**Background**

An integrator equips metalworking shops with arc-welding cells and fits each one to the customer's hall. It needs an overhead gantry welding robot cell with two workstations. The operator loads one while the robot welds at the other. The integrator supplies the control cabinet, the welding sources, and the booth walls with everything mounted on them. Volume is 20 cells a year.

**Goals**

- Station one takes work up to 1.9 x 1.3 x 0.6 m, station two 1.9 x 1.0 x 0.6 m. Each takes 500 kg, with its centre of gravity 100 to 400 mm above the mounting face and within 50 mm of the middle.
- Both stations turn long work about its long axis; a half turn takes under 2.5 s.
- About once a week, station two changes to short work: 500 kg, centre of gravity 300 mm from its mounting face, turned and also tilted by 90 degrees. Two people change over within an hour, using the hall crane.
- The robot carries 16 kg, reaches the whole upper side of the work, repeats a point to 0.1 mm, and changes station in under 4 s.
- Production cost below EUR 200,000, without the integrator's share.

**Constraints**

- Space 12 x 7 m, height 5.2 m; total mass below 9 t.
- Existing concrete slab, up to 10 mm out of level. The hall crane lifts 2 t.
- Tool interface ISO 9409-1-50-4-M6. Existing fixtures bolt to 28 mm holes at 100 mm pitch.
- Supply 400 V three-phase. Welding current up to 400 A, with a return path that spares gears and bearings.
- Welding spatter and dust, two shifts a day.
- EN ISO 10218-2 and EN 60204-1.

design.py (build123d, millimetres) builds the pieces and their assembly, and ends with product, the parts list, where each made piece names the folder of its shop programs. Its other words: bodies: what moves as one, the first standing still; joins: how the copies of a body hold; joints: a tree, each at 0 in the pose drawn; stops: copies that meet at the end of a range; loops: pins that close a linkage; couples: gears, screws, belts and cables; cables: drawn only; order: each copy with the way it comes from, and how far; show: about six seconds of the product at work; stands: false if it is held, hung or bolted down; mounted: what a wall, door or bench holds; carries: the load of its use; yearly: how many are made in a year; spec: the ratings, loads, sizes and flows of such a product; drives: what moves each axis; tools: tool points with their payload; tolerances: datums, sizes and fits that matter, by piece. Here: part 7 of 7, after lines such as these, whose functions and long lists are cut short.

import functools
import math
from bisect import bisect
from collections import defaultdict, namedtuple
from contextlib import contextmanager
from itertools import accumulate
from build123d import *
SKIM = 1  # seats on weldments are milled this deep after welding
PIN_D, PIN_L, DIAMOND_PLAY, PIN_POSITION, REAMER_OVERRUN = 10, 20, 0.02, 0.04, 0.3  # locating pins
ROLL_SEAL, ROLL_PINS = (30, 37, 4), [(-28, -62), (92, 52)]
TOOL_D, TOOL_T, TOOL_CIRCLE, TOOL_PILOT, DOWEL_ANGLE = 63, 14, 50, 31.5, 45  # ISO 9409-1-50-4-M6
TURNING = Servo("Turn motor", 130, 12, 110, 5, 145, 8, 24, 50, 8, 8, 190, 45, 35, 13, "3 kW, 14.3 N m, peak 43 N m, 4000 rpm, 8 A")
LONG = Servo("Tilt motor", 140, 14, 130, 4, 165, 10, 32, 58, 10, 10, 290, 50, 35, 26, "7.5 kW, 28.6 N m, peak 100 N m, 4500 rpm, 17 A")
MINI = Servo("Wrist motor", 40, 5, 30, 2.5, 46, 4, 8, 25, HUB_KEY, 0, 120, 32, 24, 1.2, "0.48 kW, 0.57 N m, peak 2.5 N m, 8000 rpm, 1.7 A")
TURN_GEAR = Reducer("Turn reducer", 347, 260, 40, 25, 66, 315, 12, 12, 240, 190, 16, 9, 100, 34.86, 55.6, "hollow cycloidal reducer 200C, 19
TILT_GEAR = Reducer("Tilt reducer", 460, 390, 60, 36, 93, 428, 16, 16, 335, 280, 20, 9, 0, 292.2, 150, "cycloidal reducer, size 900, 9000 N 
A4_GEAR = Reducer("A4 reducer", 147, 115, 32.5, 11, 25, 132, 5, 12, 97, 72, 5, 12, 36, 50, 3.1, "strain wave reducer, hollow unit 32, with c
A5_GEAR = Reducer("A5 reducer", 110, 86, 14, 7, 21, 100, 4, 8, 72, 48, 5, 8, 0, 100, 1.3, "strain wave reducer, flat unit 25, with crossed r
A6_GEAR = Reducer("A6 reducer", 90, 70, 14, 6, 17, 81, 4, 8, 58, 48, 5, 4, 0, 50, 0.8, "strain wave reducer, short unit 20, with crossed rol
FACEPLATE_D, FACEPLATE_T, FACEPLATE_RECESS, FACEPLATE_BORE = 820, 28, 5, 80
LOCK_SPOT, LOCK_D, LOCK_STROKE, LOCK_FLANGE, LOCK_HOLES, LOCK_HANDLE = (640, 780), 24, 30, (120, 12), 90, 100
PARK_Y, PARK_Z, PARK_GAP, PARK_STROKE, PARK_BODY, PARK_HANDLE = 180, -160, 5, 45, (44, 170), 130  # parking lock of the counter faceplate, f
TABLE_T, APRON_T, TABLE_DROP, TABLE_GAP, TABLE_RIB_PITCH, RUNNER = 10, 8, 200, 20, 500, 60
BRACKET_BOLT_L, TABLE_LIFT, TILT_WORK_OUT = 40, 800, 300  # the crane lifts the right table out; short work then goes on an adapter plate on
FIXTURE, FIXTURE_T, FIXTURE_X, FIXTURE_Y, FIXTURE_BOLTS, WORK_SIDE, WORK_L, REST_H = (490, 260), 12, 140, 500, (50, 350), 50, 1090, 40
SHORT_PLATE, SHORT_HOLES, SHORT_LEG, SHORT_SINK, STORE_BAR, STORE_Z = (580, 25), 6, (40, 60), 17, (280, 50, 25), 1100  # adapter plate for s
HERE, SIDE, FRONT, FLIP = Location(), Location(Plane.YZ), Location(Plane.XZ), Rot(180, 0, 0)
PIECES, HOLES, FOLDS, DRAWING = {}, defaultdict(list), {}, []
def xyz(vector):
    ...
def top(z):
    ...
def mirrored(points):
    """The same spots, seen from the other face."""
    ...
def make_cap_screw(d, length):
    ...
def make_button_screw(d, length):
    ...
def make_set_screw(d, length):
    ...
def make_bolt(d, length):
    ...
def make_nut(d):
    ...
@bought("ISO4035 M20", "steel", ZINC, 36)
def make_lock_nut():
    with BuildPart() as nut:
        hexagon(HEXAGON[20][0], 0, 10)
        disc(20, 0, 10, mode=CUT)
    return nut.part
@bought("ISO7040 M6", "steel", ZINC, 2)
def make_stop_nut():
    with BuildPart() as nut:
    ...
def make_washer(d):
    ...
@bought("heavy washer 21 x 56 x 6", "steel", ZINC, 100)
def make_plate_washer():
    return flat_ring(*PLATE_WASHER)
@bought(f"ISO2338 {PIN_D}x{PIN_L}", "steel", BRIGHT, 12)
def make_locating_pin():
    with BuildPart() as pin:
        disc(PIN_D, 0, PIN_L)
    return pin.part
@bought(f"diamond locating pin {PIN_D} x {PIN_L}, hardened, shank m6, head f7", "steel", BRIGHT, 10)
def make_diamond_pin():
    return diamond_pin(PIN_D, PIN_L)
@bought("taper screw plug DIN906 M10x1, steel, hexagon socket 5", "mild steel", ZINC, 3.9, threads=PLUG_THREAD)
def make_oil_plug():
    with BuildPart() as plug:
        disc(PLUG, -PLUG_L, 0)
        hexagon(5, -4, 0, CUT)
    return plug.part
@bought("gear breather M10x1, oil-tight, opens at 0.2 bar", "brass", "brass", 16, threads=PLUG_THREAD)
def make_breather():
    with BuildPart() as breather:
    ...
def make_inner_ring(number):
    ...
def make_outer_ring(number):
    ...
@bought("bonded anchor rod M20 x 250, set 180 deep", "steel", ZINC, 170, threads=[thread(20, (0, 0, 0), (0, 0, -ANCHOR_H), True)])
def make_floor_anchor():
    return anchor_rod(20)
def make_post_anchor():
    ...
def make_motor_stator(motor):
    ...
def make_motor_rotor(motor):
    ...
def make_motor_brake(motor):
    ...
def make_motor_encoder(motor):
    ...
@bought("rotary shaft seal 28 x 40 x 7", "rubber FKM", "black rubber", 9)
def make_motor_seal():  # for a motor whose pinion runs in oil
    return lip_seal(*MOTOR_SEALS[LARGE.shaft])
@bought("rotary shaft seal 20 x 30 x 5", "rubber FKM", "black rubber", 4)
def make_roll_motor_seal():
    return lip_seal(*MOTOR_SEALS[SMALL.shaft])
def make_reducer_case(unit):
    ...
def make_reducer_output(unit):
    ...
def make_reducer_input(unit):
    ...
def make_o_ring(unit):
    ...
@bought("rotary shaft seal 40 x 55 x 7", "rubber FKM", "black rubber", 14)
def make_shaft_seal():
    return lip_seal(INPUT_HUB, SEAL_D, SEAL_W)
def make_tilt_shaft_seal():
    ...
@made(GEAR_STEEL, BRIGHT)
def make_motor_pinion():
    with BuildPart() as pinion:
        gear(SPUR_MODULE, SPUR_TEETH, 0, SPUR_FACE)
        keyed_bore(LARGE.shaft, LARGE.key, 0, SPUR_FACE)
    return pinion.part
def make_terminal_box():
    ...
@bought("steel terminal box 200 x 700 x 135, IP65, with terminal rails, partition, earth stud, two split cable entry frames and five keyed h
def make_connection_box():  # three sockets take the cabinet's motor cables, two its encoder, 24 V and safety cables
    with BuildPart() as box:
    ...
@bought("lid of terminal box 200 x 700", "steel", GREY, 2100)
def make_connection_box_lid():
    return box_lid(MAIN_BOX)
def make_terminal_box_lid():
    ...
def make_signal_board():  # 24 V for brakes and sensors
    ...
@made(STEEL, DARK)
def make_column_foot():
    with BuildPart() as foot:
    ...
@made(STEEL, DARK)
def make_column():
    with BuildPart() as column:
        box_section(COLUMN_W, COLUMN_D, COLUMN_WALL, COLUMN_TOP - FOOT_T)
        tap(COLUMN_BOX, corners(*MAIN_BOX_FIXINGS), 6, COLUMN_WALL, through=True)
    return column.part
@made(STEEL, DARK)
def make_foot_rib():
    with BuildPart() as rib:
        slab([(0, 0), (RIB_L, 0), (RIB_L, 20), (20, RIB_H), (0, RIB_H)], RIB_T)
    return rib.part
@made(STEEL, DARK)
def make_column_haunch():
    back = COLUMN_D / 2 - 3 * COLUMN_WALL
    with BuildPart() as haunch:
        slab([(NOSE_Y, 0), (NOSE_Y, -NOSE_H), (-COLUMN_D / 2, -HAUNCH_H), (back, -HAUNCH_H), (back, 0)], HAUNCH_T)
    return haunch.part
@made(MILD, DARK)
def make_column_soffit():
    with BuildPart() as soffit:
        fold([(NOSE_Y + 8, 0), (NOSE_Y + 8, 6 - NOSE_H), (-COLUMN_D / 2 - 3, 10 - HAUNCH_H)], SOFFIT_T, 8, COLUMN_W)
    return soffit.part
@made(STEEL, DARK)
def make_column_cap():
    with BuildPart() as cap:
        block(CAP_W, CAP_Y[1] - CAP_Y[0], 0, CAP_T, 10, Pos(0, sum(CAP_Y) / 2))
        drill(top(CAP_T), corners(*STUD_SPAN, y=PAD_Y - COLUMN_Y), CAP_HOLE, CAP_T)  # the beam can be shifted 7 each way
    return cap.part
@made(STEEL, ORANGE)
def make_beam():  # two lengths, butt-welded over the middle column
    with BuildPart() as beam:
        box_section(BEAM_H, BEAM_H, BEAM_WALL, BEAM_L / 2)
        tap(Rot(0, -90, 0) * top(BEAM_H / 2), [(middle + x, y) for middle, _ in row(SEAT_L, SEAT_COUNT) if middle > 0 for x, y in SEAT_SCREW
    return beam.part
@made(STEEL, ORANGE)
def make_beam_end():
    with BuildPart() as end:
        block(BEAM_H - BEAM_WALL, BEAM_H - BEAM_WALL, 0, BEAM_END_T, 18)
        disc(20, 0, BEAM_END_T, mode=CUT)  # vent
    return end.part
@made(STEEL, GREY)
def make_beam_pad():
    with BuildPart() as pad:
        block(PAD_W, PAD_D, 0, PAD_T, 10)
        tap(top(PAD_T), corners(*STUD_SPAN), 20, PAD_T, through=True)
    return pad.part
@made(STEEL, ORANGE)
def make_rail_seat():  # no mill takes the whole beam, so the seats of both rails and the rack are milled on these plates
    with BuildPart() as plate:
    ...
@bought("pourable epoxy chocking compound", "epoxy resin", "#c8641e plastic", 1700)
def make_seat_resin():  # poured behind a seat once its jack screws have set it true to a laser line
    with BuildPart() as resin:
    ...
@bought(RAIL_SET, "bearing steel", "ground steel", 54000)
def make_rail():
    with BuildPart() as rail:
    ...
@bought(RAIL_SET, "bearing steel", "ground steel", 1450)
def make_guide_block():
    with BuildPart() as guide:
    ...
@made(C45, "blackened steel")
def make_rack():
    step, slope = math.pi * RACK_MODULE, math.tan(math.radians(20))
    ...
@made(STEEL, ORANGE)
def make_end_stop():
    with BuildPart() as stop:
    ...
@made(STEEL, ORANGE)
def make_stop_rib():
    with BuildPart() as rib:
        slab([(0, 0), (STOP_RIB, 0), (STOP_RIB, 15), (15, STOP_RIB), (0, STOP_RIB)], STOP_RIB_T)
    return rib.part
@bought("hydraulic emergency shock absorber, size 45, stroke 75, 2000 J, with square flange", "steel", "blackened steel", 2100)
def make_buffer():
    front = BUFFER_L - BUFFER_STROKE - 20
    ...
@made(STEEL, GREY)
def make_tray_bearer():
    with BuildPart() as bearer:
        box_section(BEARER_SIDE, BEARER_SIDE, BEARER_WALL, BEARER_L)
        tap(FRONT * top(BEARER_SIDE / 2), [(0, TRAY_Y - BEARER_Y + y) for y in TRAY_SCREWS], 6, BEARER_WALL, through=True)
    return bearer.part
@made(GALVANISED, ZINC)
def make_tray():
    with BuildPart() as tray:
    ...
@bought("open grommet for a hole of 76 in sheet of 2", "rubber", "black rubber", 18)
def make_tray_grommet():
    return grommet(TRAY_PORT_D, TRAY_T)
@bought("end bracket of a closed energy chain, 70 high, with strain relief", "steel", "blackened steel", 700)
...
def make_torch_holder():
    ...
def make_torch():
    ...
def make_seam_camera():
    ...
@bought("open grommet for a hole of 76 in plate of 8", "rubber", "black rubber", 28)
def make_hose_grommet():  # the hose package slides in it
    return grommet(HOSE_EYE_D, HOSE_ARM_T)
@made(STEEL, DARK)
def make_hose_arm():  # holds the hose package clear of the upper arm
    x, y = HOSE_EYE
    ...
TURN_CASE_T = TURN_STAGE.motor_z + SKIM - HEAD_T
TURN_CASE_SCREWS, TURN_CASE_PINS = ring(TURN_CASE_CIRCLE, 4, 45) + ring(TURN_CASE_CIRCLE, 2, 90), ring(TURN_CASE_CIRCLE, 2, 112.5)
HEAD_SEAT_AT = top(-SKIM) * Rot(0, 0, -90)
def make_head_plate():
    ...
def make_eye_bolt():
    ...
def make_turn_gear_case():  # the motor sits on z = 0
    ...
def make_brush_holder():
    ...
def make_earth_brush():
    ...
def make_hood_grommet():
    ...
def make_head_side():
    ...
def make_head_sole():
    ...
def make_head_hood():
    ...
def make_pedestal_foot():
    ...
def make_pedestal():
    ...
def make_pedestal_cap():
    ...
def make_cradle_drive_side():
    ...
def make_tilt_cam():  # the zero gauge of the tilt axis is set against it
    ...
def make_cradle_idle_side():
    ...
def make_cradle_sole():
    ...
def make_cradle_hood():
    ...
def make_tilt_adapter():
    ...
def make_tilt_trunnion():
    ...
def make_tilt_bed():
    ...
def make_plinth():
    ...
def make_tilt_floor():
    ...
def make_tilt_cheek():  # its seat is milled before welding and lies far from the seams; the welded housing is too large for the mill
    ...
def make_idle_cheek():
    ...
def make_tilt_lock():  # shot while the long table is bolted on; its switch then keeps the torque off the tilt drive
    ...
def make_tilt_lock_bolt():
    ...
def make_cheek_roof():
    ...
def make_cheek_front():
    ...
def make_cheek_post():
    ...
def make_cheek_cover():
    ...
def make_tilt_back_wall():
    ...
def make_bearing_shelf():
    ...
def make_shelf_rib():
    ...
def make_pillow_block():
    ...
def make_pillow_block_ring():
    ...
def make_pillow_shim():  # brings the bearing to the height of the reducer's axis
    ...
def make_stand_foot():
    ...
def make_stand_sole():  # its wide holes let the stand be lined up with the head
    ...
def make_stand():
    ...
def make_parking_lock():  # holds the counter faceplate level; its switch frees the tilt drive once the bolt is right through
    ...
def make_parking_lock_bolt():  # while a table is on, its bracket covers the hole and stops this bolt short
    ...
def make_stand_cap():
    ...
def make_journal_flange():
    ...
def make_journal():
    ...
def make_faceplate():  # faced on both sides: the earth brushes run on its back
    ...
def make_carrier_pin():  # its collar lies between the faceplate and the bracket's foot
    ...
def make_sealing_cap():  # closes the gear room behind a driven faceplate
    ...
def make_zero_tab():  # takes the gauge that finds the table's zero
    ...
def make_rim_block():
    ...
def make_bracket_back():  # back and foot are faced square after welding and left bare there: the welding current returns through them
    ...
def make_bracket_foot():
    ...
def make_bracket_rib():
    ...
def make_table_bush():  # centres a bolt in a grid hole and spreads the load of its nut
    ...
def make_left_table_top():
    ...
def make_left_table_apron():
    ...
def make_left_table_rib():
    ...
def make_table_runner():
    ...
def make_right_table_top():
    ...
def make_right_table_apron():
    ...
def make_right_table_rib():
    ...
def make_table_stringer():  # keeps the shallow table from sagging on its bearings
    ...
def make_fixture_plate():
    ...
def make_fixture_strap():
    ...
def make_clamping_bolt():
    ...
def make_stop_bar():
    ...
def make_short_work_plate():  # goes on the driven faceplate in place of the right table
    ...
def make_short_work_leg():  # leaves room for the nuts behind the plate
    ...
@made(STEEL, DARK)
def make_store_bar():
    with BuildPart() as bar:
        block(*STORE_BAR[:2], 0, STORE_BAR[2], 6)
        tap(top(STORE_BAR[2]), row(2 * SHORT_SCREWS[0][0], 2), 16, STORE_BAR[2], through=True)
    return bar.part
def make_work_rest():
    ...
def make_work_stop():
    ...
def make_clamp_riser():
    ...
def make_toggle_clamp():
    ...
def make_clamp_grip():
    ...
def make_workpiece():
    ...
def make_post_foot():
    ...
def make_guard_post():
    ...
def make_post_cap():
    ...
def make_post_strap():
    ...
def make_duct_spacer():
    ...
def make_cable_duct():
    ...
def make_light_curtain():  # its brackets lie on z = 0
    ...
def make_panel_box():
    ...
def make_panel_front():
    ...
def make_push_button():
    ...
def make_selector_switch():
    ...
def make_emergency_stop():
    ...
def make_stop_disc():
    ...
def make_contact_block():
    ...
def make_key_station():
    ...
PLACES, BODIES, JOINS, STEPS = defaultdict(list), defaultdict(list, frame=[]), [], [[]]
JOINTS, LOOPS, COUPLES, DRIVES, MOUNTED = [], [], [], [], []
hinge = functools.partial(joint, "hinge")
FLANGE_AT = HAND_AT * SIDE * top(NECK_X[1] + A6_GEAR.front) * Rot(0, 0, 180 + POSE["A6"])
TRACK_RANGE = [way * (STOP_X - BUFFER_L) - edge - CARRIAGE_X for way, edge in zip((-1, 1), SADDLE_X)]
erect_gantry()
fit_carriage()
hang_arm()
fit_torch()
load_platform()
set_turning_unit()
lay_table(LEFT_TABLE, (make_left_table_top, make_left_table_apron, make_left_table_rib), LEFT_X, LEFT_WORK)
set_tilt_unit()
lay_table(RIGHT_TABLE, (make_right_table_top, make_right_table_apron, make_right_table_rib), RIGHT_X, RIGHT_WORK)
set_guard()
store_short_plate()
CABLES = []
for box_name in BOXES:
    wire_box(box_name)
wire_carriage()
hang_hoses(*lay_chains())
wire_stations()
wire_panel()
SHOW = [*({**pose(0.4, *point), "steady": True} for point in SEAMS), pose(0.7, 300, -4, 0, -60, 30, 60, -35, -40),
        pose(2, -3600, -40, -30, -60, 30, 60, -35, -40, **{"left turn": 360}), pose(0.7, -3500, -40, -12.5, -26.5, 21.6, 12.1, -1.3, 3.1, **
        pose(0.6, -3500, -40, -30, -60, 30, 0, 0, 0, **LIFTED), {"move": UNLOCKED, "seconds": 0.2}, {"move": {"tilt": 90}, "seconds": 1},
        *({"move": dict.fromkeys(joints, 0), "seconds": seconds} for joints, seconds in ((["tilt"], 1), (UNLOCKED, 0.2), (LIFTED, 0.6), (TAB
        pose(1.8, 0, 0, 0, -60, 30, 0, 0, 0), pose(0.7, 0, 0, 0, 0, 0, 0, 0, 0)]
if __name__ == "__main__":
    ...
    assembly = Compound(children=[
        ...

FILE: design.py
        PLACES["A4 reducer input"][0] * make_reducer_input(A4_GEAR),  # A4 reducer input-1
        PLACES["Roll wheel"][0] * make_roll_wheel(),  # Roll wheel-1
        *[at * make_cap_screw(4, 16) for at in PLACES["Cap screw M4x16"]],  # Cap screw M4x16
        PLACES["Roll seal"][0] * make_roll_seal(),  # Roll seal-1
        *[at * make_cap_screw(5, 20) for at in PLACES["Cap screw M5x20"]],  # Cap screw M5x20
        PLACES["Elbow cover"][0] * make_elbow_cover(),  # Elbow cover-1
        *[at * make_cable_gland() for at in PLACES["Cable gland"]],  # Cable gland
        *[at * make_gland_nut() for at in PLACES["Gland nut"]],  # Gland nut
        PLACES["Forearm flange"][0] * make_forearm_flange(),  # Forearm flange-1
        PLACES["Forearm"][0] * make_forearm(),  # Forearm-1
        *[at * make_cap_screw(6, 25) for at in PLACES["Cap screw M6x25"]],  # Cap screw M6x25
        PLACES["Wrist fork"][0] * make_wrist_fork(),  # Wrist fork-1
        PLACES["Wrist body"][0] * make_wrist_body(),  # Wrist body-1
        PLACES["A5 reducer case"][0] * make_reducer_case(A5_GEAR),  # A5 reducer case-1
        PLACES["A5 reducer output"][0] * make_reducer_output(A5_GEAR),  # A5 reducer output-1
        PLACES["A5 reducer input"][0] * make_reducer_input(A5_GEAR),  # A5 reducer input-1
        PLACES["Bearing 6810 inner ring"][0] * make_inner_ring("6810"),  # Bearing 6810 inner ring-1
        PLACES["Bearing 6810 outer ring"][0] * make_outer_ring("6810"),  # Bearing 6810 outer ring-1
        PLACES["Wrist trunnion"][0] * make_wrist_trunnion(),  # Wrist trunnion-1
        *[at * make_wrist_spindle() for at in PLACES["Wrist spindle"]],  # Wrist spindle
        *[at * make_inner_ring("688") for at in PLACES["Bearing 688 inner ring"]],  # Bearing 688 inner ring
        *[at * make_outer_ring("688") for at in PLACES["Bearing 688 outer ring"]],  # Bearing 688 outer ring
        *[at * make_spindle_key() for at in PLACES["Spindle key"]],  # Spindle key
        *[at * make_mitre_gear() for at in PLACES["Mitre gear"]],  # Mitre gear
        *[at * make_set_screw(4, 4) for at in PLACES["Set screw M4x4"]],  # Set screw M4x4
        PLACES["A6 reducer case"][0] * make_reducer_case(A6_GEAR),  # A6 reducer case-1
        PLACES["A6 reducer output"][0] * make_reducer_output(A6_GEAR),  # A6 reducer output-1
        PLACES["A6 reducer input"][0] * make_reducer_input(A6_GEAR),  # A6 reducer input-1
        *[at * make_spindle_sleeve() for at in PLACES["Spindle sleeve"]],  # Spindle sleeve
        *[at * make_cap_screw(3, 10) for at in PLACES["Cap screw M3x10"]],  # Cap screw M3x10
        *[at * make_motor_stator(MINI) for at in PLACES["Wrist motor stator"]],  # Wrist motor stator
        *[at * make_motor_rotor(MINI) for at in PLACES["Wrist motor rotor"]],  # Wrist motor rotor
        *[at * make_motor_brake(MINI) for at in PLACES["Wrist motor brake"]],  # Wrist motor brake
        *[at * make_motor_encoder(MINI) for at in PLACES["Wrist motor encoder"]],  # Wrist motor encoder
        *[at * make_cap_screw(4, 12) for at in PLACES["Cap screw M4x12"]],  # Cap screw M4x12
        *[at * make_large_pulley() for at in PLACES["Large pulley"]],  # Large pulley
        *[at * make_small_pulley() for at in PLACES["Small pulley"]],  # Small pulley
        *[at * make_timing_belt() for at in PLACES["Timing belt"]],  # Timing belt
        *[at * make_belt_idler() for at in PLACES["Belt idler"]],  # Belt idler
        *[at * make_wrist_cover() for at in PLACES["Wrist cover"]],  # Wrist cover
        *[at * make_wrist_cap() for at in PLACES["Wrist cap"]],  # Wrist cap
        *[at * make_button_screw(3, 8) for at in PLACES["Button screw M3x8"]],  # Button screw M3x8
        *[at * make_cap_screw(16, 45) for at in PLACES["Cap screw M16x45"]],  # Cap screw M16x45
        PLACES["Tool flange"][0] * make_tool_flange(),  # Tool flange-1
        PLACES["Insulating disc"][0] * make_insulating_disc(),  # Insulating disc-1
        PLACES["Collision sensor"][0] * make_collision_sensor(),  # Collision sensor-1
        *[at * make_cap_screw(6, 20) for at in PLACES["Cap screw M6x20"]],  # Cap screw M6x20
        PLACES["Torch holder"][0] * make_torch_holder(),  # Torch holder-1
        PLACES["Seam camera"][0] * make_seam_camera(),  # Seam camera-1
        PLACES["Torch"][0] * make_torch(),  # Torch-1
        *[at * make_cap_screw(5, 40) for at in PLACES["Cap screw M5x40"]],  # Cap screw M5x40
        *[at * make_platform_joist() for at in PLACES["Platform joist"]],  # Platform joist
        *[at * make_platform_purlin() for at in PLACES["Platform purlin"]],  # Platform purlin
        *[at * make_platform_leg() for at in PLACES["Platform leg"]],  # Platform leg
        *[at * make_leg_foot() for at in PLACES["Leg foot"]],  # Leg foot
        *[at * make_cap_screw(6, 65) for at in PLACES["Cap screw M6x65"]],  # Cap screw M6x65
        PLACES["Platform"][0] * make_platform(),  # Platform-1
        PLACES["Platform grommet"][0] * make_platform_grommet(),  # Platform grommet-1
        *[at * make_button_screw(6, 16) for at in PLACES["Button screw M6x16"]],  # Button screw M6x16
        *[at * make_wire_feeder() for at in PLACES["Wire feeder"]],  # Wire feeder
        PLACES["Wire buffer"][0] * make_wire_buffer(),  # Wire buffer-1
        *[at * make_terminal_box() for at in PLACES["Terminal box"]],  # Terminal box
        *[at * make_signal_board() for at in PLACES["Signal board"]],  # Signal board
        *[at * make_cap_screw(3, 8) for at in PLACES["Cap screw M3x8"]],  # Cap screw M3x8
        *[at * make_terminal_box_lid() for at in PLACES["Terminal box lid"]],  # Terminal box lid
        *[at * make_boom_socket() for at in PLACES["Boom socket"]],  # Boom socket
        *[at * make_cap_screw(6, 30) for at in PLACES["Cap screw M6x30"]],  # Cap screw M6x30
        PLACES["Wire mast"][0] * make_wire_mast(),  # Wire mast-1
        *[at * make_set_screw(8, 10) for at in PLACES["Set screw M8x10"]],  # Set screw M8x10
        *[at * make_tube_plug() for at in PLACES["Tube plug"]],  # Tube plug
        PLACES["Left boom"][0] * make_left_boom(),  # Left boom-1
        *[at * make_torch_balancer() for at in PLACES["Torch balancer"]],  # Torch balancer
        PLACES["Right boom"][0] * make_right_boom(),  # Right boom-1
        PLACES["Large balancer"][0] * make_large_balancer(),  # Large balancer-1
        PLACES["Cross boom"][0] * make_cross_boom(),  # Cross boom-1
        PLACES["Small balancer"][0] * make_small_balancer(),  # Small balancer-1
        PLACES["Parked torch"][0] * make_parked_torch(),  # Parked torch-1
        *[at * make_hose_hanger() for at in PLACES["Hose hanger"]],  # Hose hanger
        PLACES["Hose saddle"][0] * make_hose_saddle(),  # Hose saddle-1
        PLACES["Pedestal foot"][0] * make_pedestal_foot(),  # Pedestal foot-1
        PLACES["Pedestal"][0] * make_pedestal(),  # Pedestal-1
        PLACES["Pedestal cap"][0] * make_pedestal_cap(),  # Pedestal cap-1
        PLACES["Head sole"][0] * make_head_sole(),  # Head sole-1
        *[at * make_head_plate() for at in PLACES["Head plate"]],  # Head plate
        *[at * make_head_side() for at in PLACES["Head side"]],  # Head side
        *[at * make_cap_screw(16, 40) for at in PLACES["Cap screw M16x40"]],  # Cap screw M16x40
        PLACES["Eye bolt"][0] * make_eye_bolt(),  # Eye bolt-1
        *[at * make_reducer_case(TURN_GEAR) for at in PLACES["Turn reducer case"]],  # Turn reducer case
        *[at * make_reducer_output(TURN_GEAR) for at in PLACES["Turn reducer output"]],  # Turn reducer output
        *[at * make_reducer_input(TURN_GEAR) for at in PLACES["Turn reducer input"]],  # Turn reducer input
        *[at * make_o_ring(TURN_GEAR) for at in PLACES["Turn reducer O-ring"]],  # Turn reducer O-ring
        *[at * make_inner_ring("6818") for at in PLACES["Bearing 6818 inner ring"]],  # Bearing 6818 inner ring
        *[at * make_outer_ring("6818") for at in PLACES["Bearing 6818 outer ring"]],  # Bearing 6818 outer ring
        *[at * make_cap_screw(12, 45) for at in PLACES["Cap screw M12x45"]],  # Cap screw M12x45
        *[at * make_turn_gear_case() for at in PLACES["Turn gear case"]],  # Turn gear case
        *[at * make_cap_screw(8, 80) for at in PLACES["Cap screw M8x80"]],  # Cap screw M8x80
        *[at * make_motor_stator(TURNING) for at in PLACES["Turn motor stator"]],  # Turn motor stator
        *[at * make_motor_rotor(TURNING) for at in PLACES["Turn motor rotor"]],  # Turn motor rotor
        *[at * make_motor_brake(TURNING) for at in PLACES["Turn motor brake"]],  # Turn motor brake
        *[at * make_motor_encoder(TURNING) for at in PLACES["Turn motor encoder"]],  # Turn motor encoder
        *[at * make_brush_holder() for at in PLACES["Brush holder"]],  # Brush holder
        *[at * make_earth_brush() for at in PLACES["Earth brush"]],  # Earth brush
        PLACES["Head hood"][0] * make_head_hood(),  # Head hood-1
        *[at * make_hood_grommet() for at in PLACES["Hood grommet"]],  # Hood grommet
        *[at * make_stand_foot() for at in PLACES["Stand foot"]],  # Stand foot
        *[at * make_stand_sole() for at in PLACES["Stand sole"]],  # Stand sole
        *[at * make_stand() for at in PLACES["Stand"]],  # Stand
        *[at * make_stand_cap() for at in PLACES["Stand cap"]],  # Stand cap
        *[at * make_bolt(16, 45) for at in PLACES["Bolt M16x45"]],  # Bolt M16x45
        *[at * make_pillow_shim() for at in PLACES["Pillow shim"]],  # Pillow shim
        *[at * make_journal_flange() for at in PLACES["Journal flange"]],  # Journal flange
        *[at * make_journal() for at in PLACES["Journal"]],  # Journal
        *[at * make_pillow_block() for at in PLACES["Pillow block"]],  # Pillow block
        *[at * make_pillow_block_ring() for at in PLACES["Pillow block ring"]],  # Pillow block ring
        *[at * make_set_screw(10, 10) for at in PLACES["Set screw M10x10"]],  # Set screw M10x10
        *[at * make_faceplate() for at in PLACES["Faceplate"]],  # Faceplate
        *[at * make_cap_screw(16, 35) for at in PLACES["Cap screw M16x35"]],  # Cap screw M16x35
        *[at * make_sealing_cap() for at in PLACES["Sealing cap"]],  # Sealing cap
        *[at * make_zero_tab() for at in PLACES["Zero tab"]],  # Zero tab
        *[at * make_rim_block() for at in PLACES["Rim block"]],  # Rim block
        PLACES["Left table top"][0] * make_left_table_top(),  # Left table top-1
        *[at * make_left_table_apron() for at in PLACES["Left table apron"]],  # Left table apron
        *[at * make_left_table_rib() for at in PLACES["Left table rib"]],  # Left table rib
        *[at * make_table_runner() for at in PLACES["Table runner"]],  # Table runner
        *[at * make_bracket_foot() for at in PLACES["Bracket foot"]],  # Bracket foot
        *[at * make_bracket_back() for at in PLACES["Bracket back"]],  # Bracket back
        *[at * make_bracket_rib() for at in PLACES["Bracket rib"]],  # Bracket rib
        *[at * make_washer(24) for at in PLACES["Washer M24"]],  # Washer M24
        *[at * make_bolt(24, 70) for at in PLACES["Bolt M24x70"]],  # Bolt M24x70
        *[at * make_table_bush() for at in PLACES["Table bush"]],  # Table bush
        *[at * make_nut(24) for at in PLACES["Nut M24"]],  # Nut M24
        *[at * make_fixture_plate() for at in PLACES["Fixture plate"]],  # Fixture plate
        *[at * make_work_stop() for at in PLACES["Work stop"]],  # Work stop
        *[at * make_work_rest() for at in PLACES["Work rest"]],  # Work rest
        *[at * make_clamp_riser() for at in PLACES["Clamp riser"]],  # Clamp riser
        *[at * make_bolt(24, 60) for at in PLACES["Bolt M24x60"]],  # Bolt M24x60
        *[at * make_toggle_clamp() for at in PLACES["Toggle clamp"]],  # Toggle clamp
        *[at * make_clamp_grip() for at in PLACES["Clamp grip"]],  # Clamp grip
        *[at * make_washer(16) for at in PLACES["Washer M16"]],  # Washer M16
        *[at * make_bolt(16, 40) for at in PLACES["Bolt M16x40"]],  # Bolt M16x40
        PLACES["Tilt bed"][0] * make_tilt_bed(),  # Tilt bed-1
        *[at * make_plinth() for at in PLACES["Plinth"]],  # Plinth
        PLACES["Tilt floor"][0] * make_tilt_floor(),  # Tilt floor-1
        PLACES["Tilt cheek"][0] * make_tilt_cheek(),  # Tilt cheek-1
        *[at * make_cheek_post() for at in PLACES["Cheek post"]],  # Cheek post
        *[at * make_cheek_roof() for at in PLACES["Cheek roof"]],  # Cheek roof
        *[at * make_cheek_front() for at in PLACES["Cheek front"]],  # Cheek front
        PLACES["Idle cheek"][0] * make_idle_cheek(),  # Idle cheek-1
        PLACES["Tilt back wall"][0] * make_tilt_back_wall(),  # Tilt back wall-1
        PLACES["Bearing shelf"][0] * make_bearing_shelf(),  # Bearing shelf-1
        *[at * make_shelf_rib() for at in PLACES["Shelf rib"]],  # Shelf rib
        PLACES["Tilt lock"][0] * make_tilt_lock(),  # Tilt lock-1
        PLACES["Tilt lock bolt"][0] * make_tilt_lock_bolt(),  # Tilt lock bolt-1
        *[at * make_cap_screw(12, 25) for at in PLACES["Cap screw M12x25"]],  # Cap screw M12x25
        PLACES["Cradle sole"][0] * make_cradle_sole(),  # Cradle sole-1
        PLACES["Cradle drive side"][0] * make_cradle_drive_side(),  # Cradle drive side-1
        PLACES["Cradle idle side"][0] * make_cradle_idle_side(),  # Cradle idle side-1
        PLACES["Tilt adapter"][0] * make_tilt_adapter(),  # Tilt adapter-1
        PLACES["Tilt shaft seal"][0] * make_tilt_shaft_seal(),  # Tilt shaft seal-1
        PLACES["Tilt motor stator"][0] * make_motor_stator(LONG),  # Tilt motor stator-1
        PLACES["Tilt motor rotor"][0] * make_motor_rotor(LONG),  # Tilt motor rotor-1
        PLACES["Tilt motor brake"][0] * make_motor_brake(LONG),  # Tilt motor brake-1
        PLACES["Tilt motor encoder"][0] * make_motor_encoder(LONG),  # Tilt motor encoder-1
        PLACES["Tilt reducer case"][0] * make_reducer_case(TILT_GEAR),  # Tilt reducer case-1
        PLACES["Tilt reducer output"][0] * make_reducer_output(TILT_GEAR),  # Tilt reducer output-1
        PLACES["Tilt reducer input"][0] * make_reducer_input(TILT_GEAR),  # Tilt reducer input-1
        PLACES["Tilt reducer O-ring"][0] * make_o_ring(TILT_GEAR),  # Tilt reducer O-ring-1
        *[at * make_cap_screw(16, 130) for at in PLACES["Cap screw M16x130"]],  # Cap screw M16x130
        *[at * make_cap_screw(20, 45) for at in PLACES["Cap screw M20x45"]],  # Cap screw M20x45
        PLACES["Tilt cam"][0] * make_tilt_cam(),  # Tilt cam-1
        PLACES["Tilt trunnion"][0] * make_tilt_trunnion(),  # Tilt trunnion-1
        PLACES["Cradle hood"][0] * make_cradle_hood(),  # Cradle hood-1
        *[at * make_cheek_cover() for at in PLACES["Cheek cover"]],  # Cheek cover
        *[at * make_button_screw(8, 16) for at in PLACES["Button screw M8x16"]],  # Button screw M8x16
        PLACES["Parking lock"][0] * make_parking_lock(),  # Parking lock-1
        PLACES["Parking lock bolt"][0] * make_parking_lock_bolt(),  # Parking lock bolt-1
        *[at * make_carrier_pin() for at in PLACES["Carrier pin"]],  # Carrier pin
        PLACES["Right table top"][0] * make_right_table_top(),  # Right table top-1
        *[at * make_right_table_apron() for at in PLACES["Right table apron"]],  # Right table apron
        *[at * make_right_table_rib() for at in PLACES["Right table rib"]],  # Right table rib
        *[at * make_table_stringer() for at in PLACES["Table stringer"]],  # Table stringer
        *[at * make_fixture_strap() for at in PLACES["Fixture strap"]],  # Fixture strap
        *[at * make_clamping_bolt() for at in PLACES["Clamping bolt"]],  # Clamping bolt
        *[at * make_stop_bar() for at in PLACES["Stop bar"]],  # Stop bar
        *[at * make_workpiece() for at in PLACES["Workpiece"]],  # Workpiece
        *[at * make_post_anchor() for at in PLACES["Post anchor"]],  # Post anchor
        *[at * make_nut(12) for at in PLACES["Nut M12"]],  # Nut M12
        *[at * make_guard_post() for at in PLACES["Guard post"]],  # Guard post
        *[at * make_post_strap() for at in PLACES["Post strap"]],  # Post strap
        *[at * make_post_foot() for at in PLACES["Post foot"]],  # Post foot
        *[at * make_post_cap() for at in PLACES["Post cap"]],  # Post cap
        *[at * make_light_curtain() for at in PLACES["Light curtain"]],  # Light curtain
        *[at * make_duct_spacer() for at in PLACES["Duct spacer"]],  # Duct spacer
        PLACES["Cable duct"][0] * make_cable_duct(),  # Cable duct-1
        PLACES["Panel box"][0] * make_panel_box(),  # Panel box-1
        PLACES["Key station"][0] * make_key_station(),  # Key station-1
        PLACES["Panel front"][0] * make_panel_front(),  # Panel front-1
        *[at * make_selector_switch() for at in PLACES["Selector switch"]],  # Selector switch
        PLACES["White button"][0] * make_push_button(),  # White button-1
        *[at * make_push_button() for at in PLACES["Green button"]],  # Green button
        *[at * make_push_button() for at in PLACES["Red button"]],  # Red button
        *[at * make_push_button() for at in PLACES["Blue button"]],  # Blue button
        PLACES["Stop disc"][0] * make_stop_disc(),  # Stop disc-1
        PLACES["Emergency stop"][0] * make_emergency_stop(),  # Emergency stop-1
        *[at * make_contact_block() for at in PLACES["Contact block"]],  # Contact block
        PLACES["Short work plate"][0] * make_short_work_plate(),  # Short work plate-1
        *[at * make_short_work_leg() for at in PLACES["Short work leg"]],  # Short work leg
        *[at * make_cap_screw(16, 90) for at in PLACES["Cap screw M16x90"]],  # Cap screw M16x90
    ])

# The holes of a pair of pins are reamed in one set-up on the mill, to a close position.
PIN_PAIRS = {"Base": (FLIP, BASE_PINS), "Deck": (top(SKIM) * FLIP, mirrored(BASE_PINS)), "Elbow": (ROLL_FACE_AT, ROLL_PINS), "Roll gear case": (FLIP, mirrored(ROLL_PINS)),
             "Head plate": (HEAD_SEAT_AT, TURN_CASE_PINS), "Turn gear case": (top(TURN_CASE_T), TURN_CASE_PINS)}
TOLERANCES = {name: {"features": [{"at": xyz((at * Pos(*spot, -3)).position), "size": "H7", "position": PIN_POSITION} for spot in spots]} for name, (at, spots) in PIN_PAIRS.items()}

product = {
    "name": "Overhead gantry welding robot cell",
    "yearly": 20,

    "pieces": PIECES,
    "bodies": dict(BODIES),
    "joins": JOINS,
    "joints": JOINTS,
    "loops": LOOPS,
    "couples": COUPLES,
    "drives": DRIVES,
    "stops": [*({"joint": "track", "at": end, "between": ["Saddle-1", f"Buffer-{k + 1}"]} for k, end in enumerate(TRACK_RANGE)),
              *({"joint": "tilt lock", "at": end, "between": ["Tilt lock bolt-1", "Tilt lock-1"]} for end in (0, LOCK_STROKE)),
              *({"joint": "parking lock", "at": end, "between": ["Parking lock bolt-1", "Parking lock-1"]} for end in (0, PARK_STROKE)),
              {"joint": "table lift", "at": 0, "between": ["Bracket foot-7", "Carrier pin-3"]}],
    "tools": [{"on": "Tool flange-1", "at": xyz((FLANGE_AT * top(TOOL_T)).position), "payload_kg": 16},
              *({"on": f"{side} table top-1", "at": xyz((PLACES[f"{side} table top"][0] * top(TABLE_T + FIXTURE_T + REST_H + WORK_SIDE / 2)).position), "payload_kg": 500} for side in ("Left", "Right")),
              {"on": "Faceplate-3", "at": xyz((PLACES["Faceplate"][2] * top(FACEPLATE_T + SHORT_LEG[1] + SHORT_PLATE[1] + TILT_WORK_OUT)).position), "payload_kg": 500}],  # in place of the right table
    "carries": [{"on": [f"{side} table top-1"], "newtons": 4900} for side in ("Left", "Right")],
    # The cabinet is left out; its cables plug into the five sockets of the connection box on the middle column.
    # The welding sources are left out; their lead and the four return leads end on the floor behind that column and pass no box.
    # The light curtains' receivers stand on the booth's side walls and are left out with them. Breakers and fuses are in the cabinet.
    # Rails: 3 x 400 V, 32 A, into ten servo channels; 24 V, 6 A, to each signal board; 42 V, 8 A, for the wire drives;
    # welding current, 400 A, out through the right chain and the hose package and back through two earth brushes on each head.
    # Each motor has a power cable from its own channel, with the earth and the brake pair: 4 mm2 for the tilt (60 A peak), 2.5 mm2 for
    # track, A1, A2 and turn (27 A), 1.5 mm2 for A3 (12 A), 0.75 mm2 for A4 to A6 (8 A). Its encoder cable goes through the nearest box to the same channel.
    # Its brake is released by the board in that box, through two switches in series: a force-guided relay on the plus side, worked
    # and read back by the safety controller, and a transistor on the minus side, worked and read back by the servo channel.
    # The two limit switches and the collision sensor are the inputs of the carriage's board; camera and torch drive run with the hose.
    # The two contacts of the tilt lock are the inputs of the right station's board; while the bolt is shot, the tilt channel has no torque.
    # Each lies in series with a contact of the parking lock, so that the tilt gets torque only once the table is off the counter faceplate.
    # Emergency stop (two channels), reset key and light curtains go through the floor's duct to the safety controller, which
    # takes the torque off all ten channels, drops the brake relays and stops the arc. The other buttons go to its inputs.
    "cables": CABLES,
    "tolerances": TOLERANCES,
    "order": STEPS[0],
    "show": SHOW,
    "stands": False,
    "mounted": MOUNTED,
    "spec": {"grams": 7000000, "volts": 400},
}
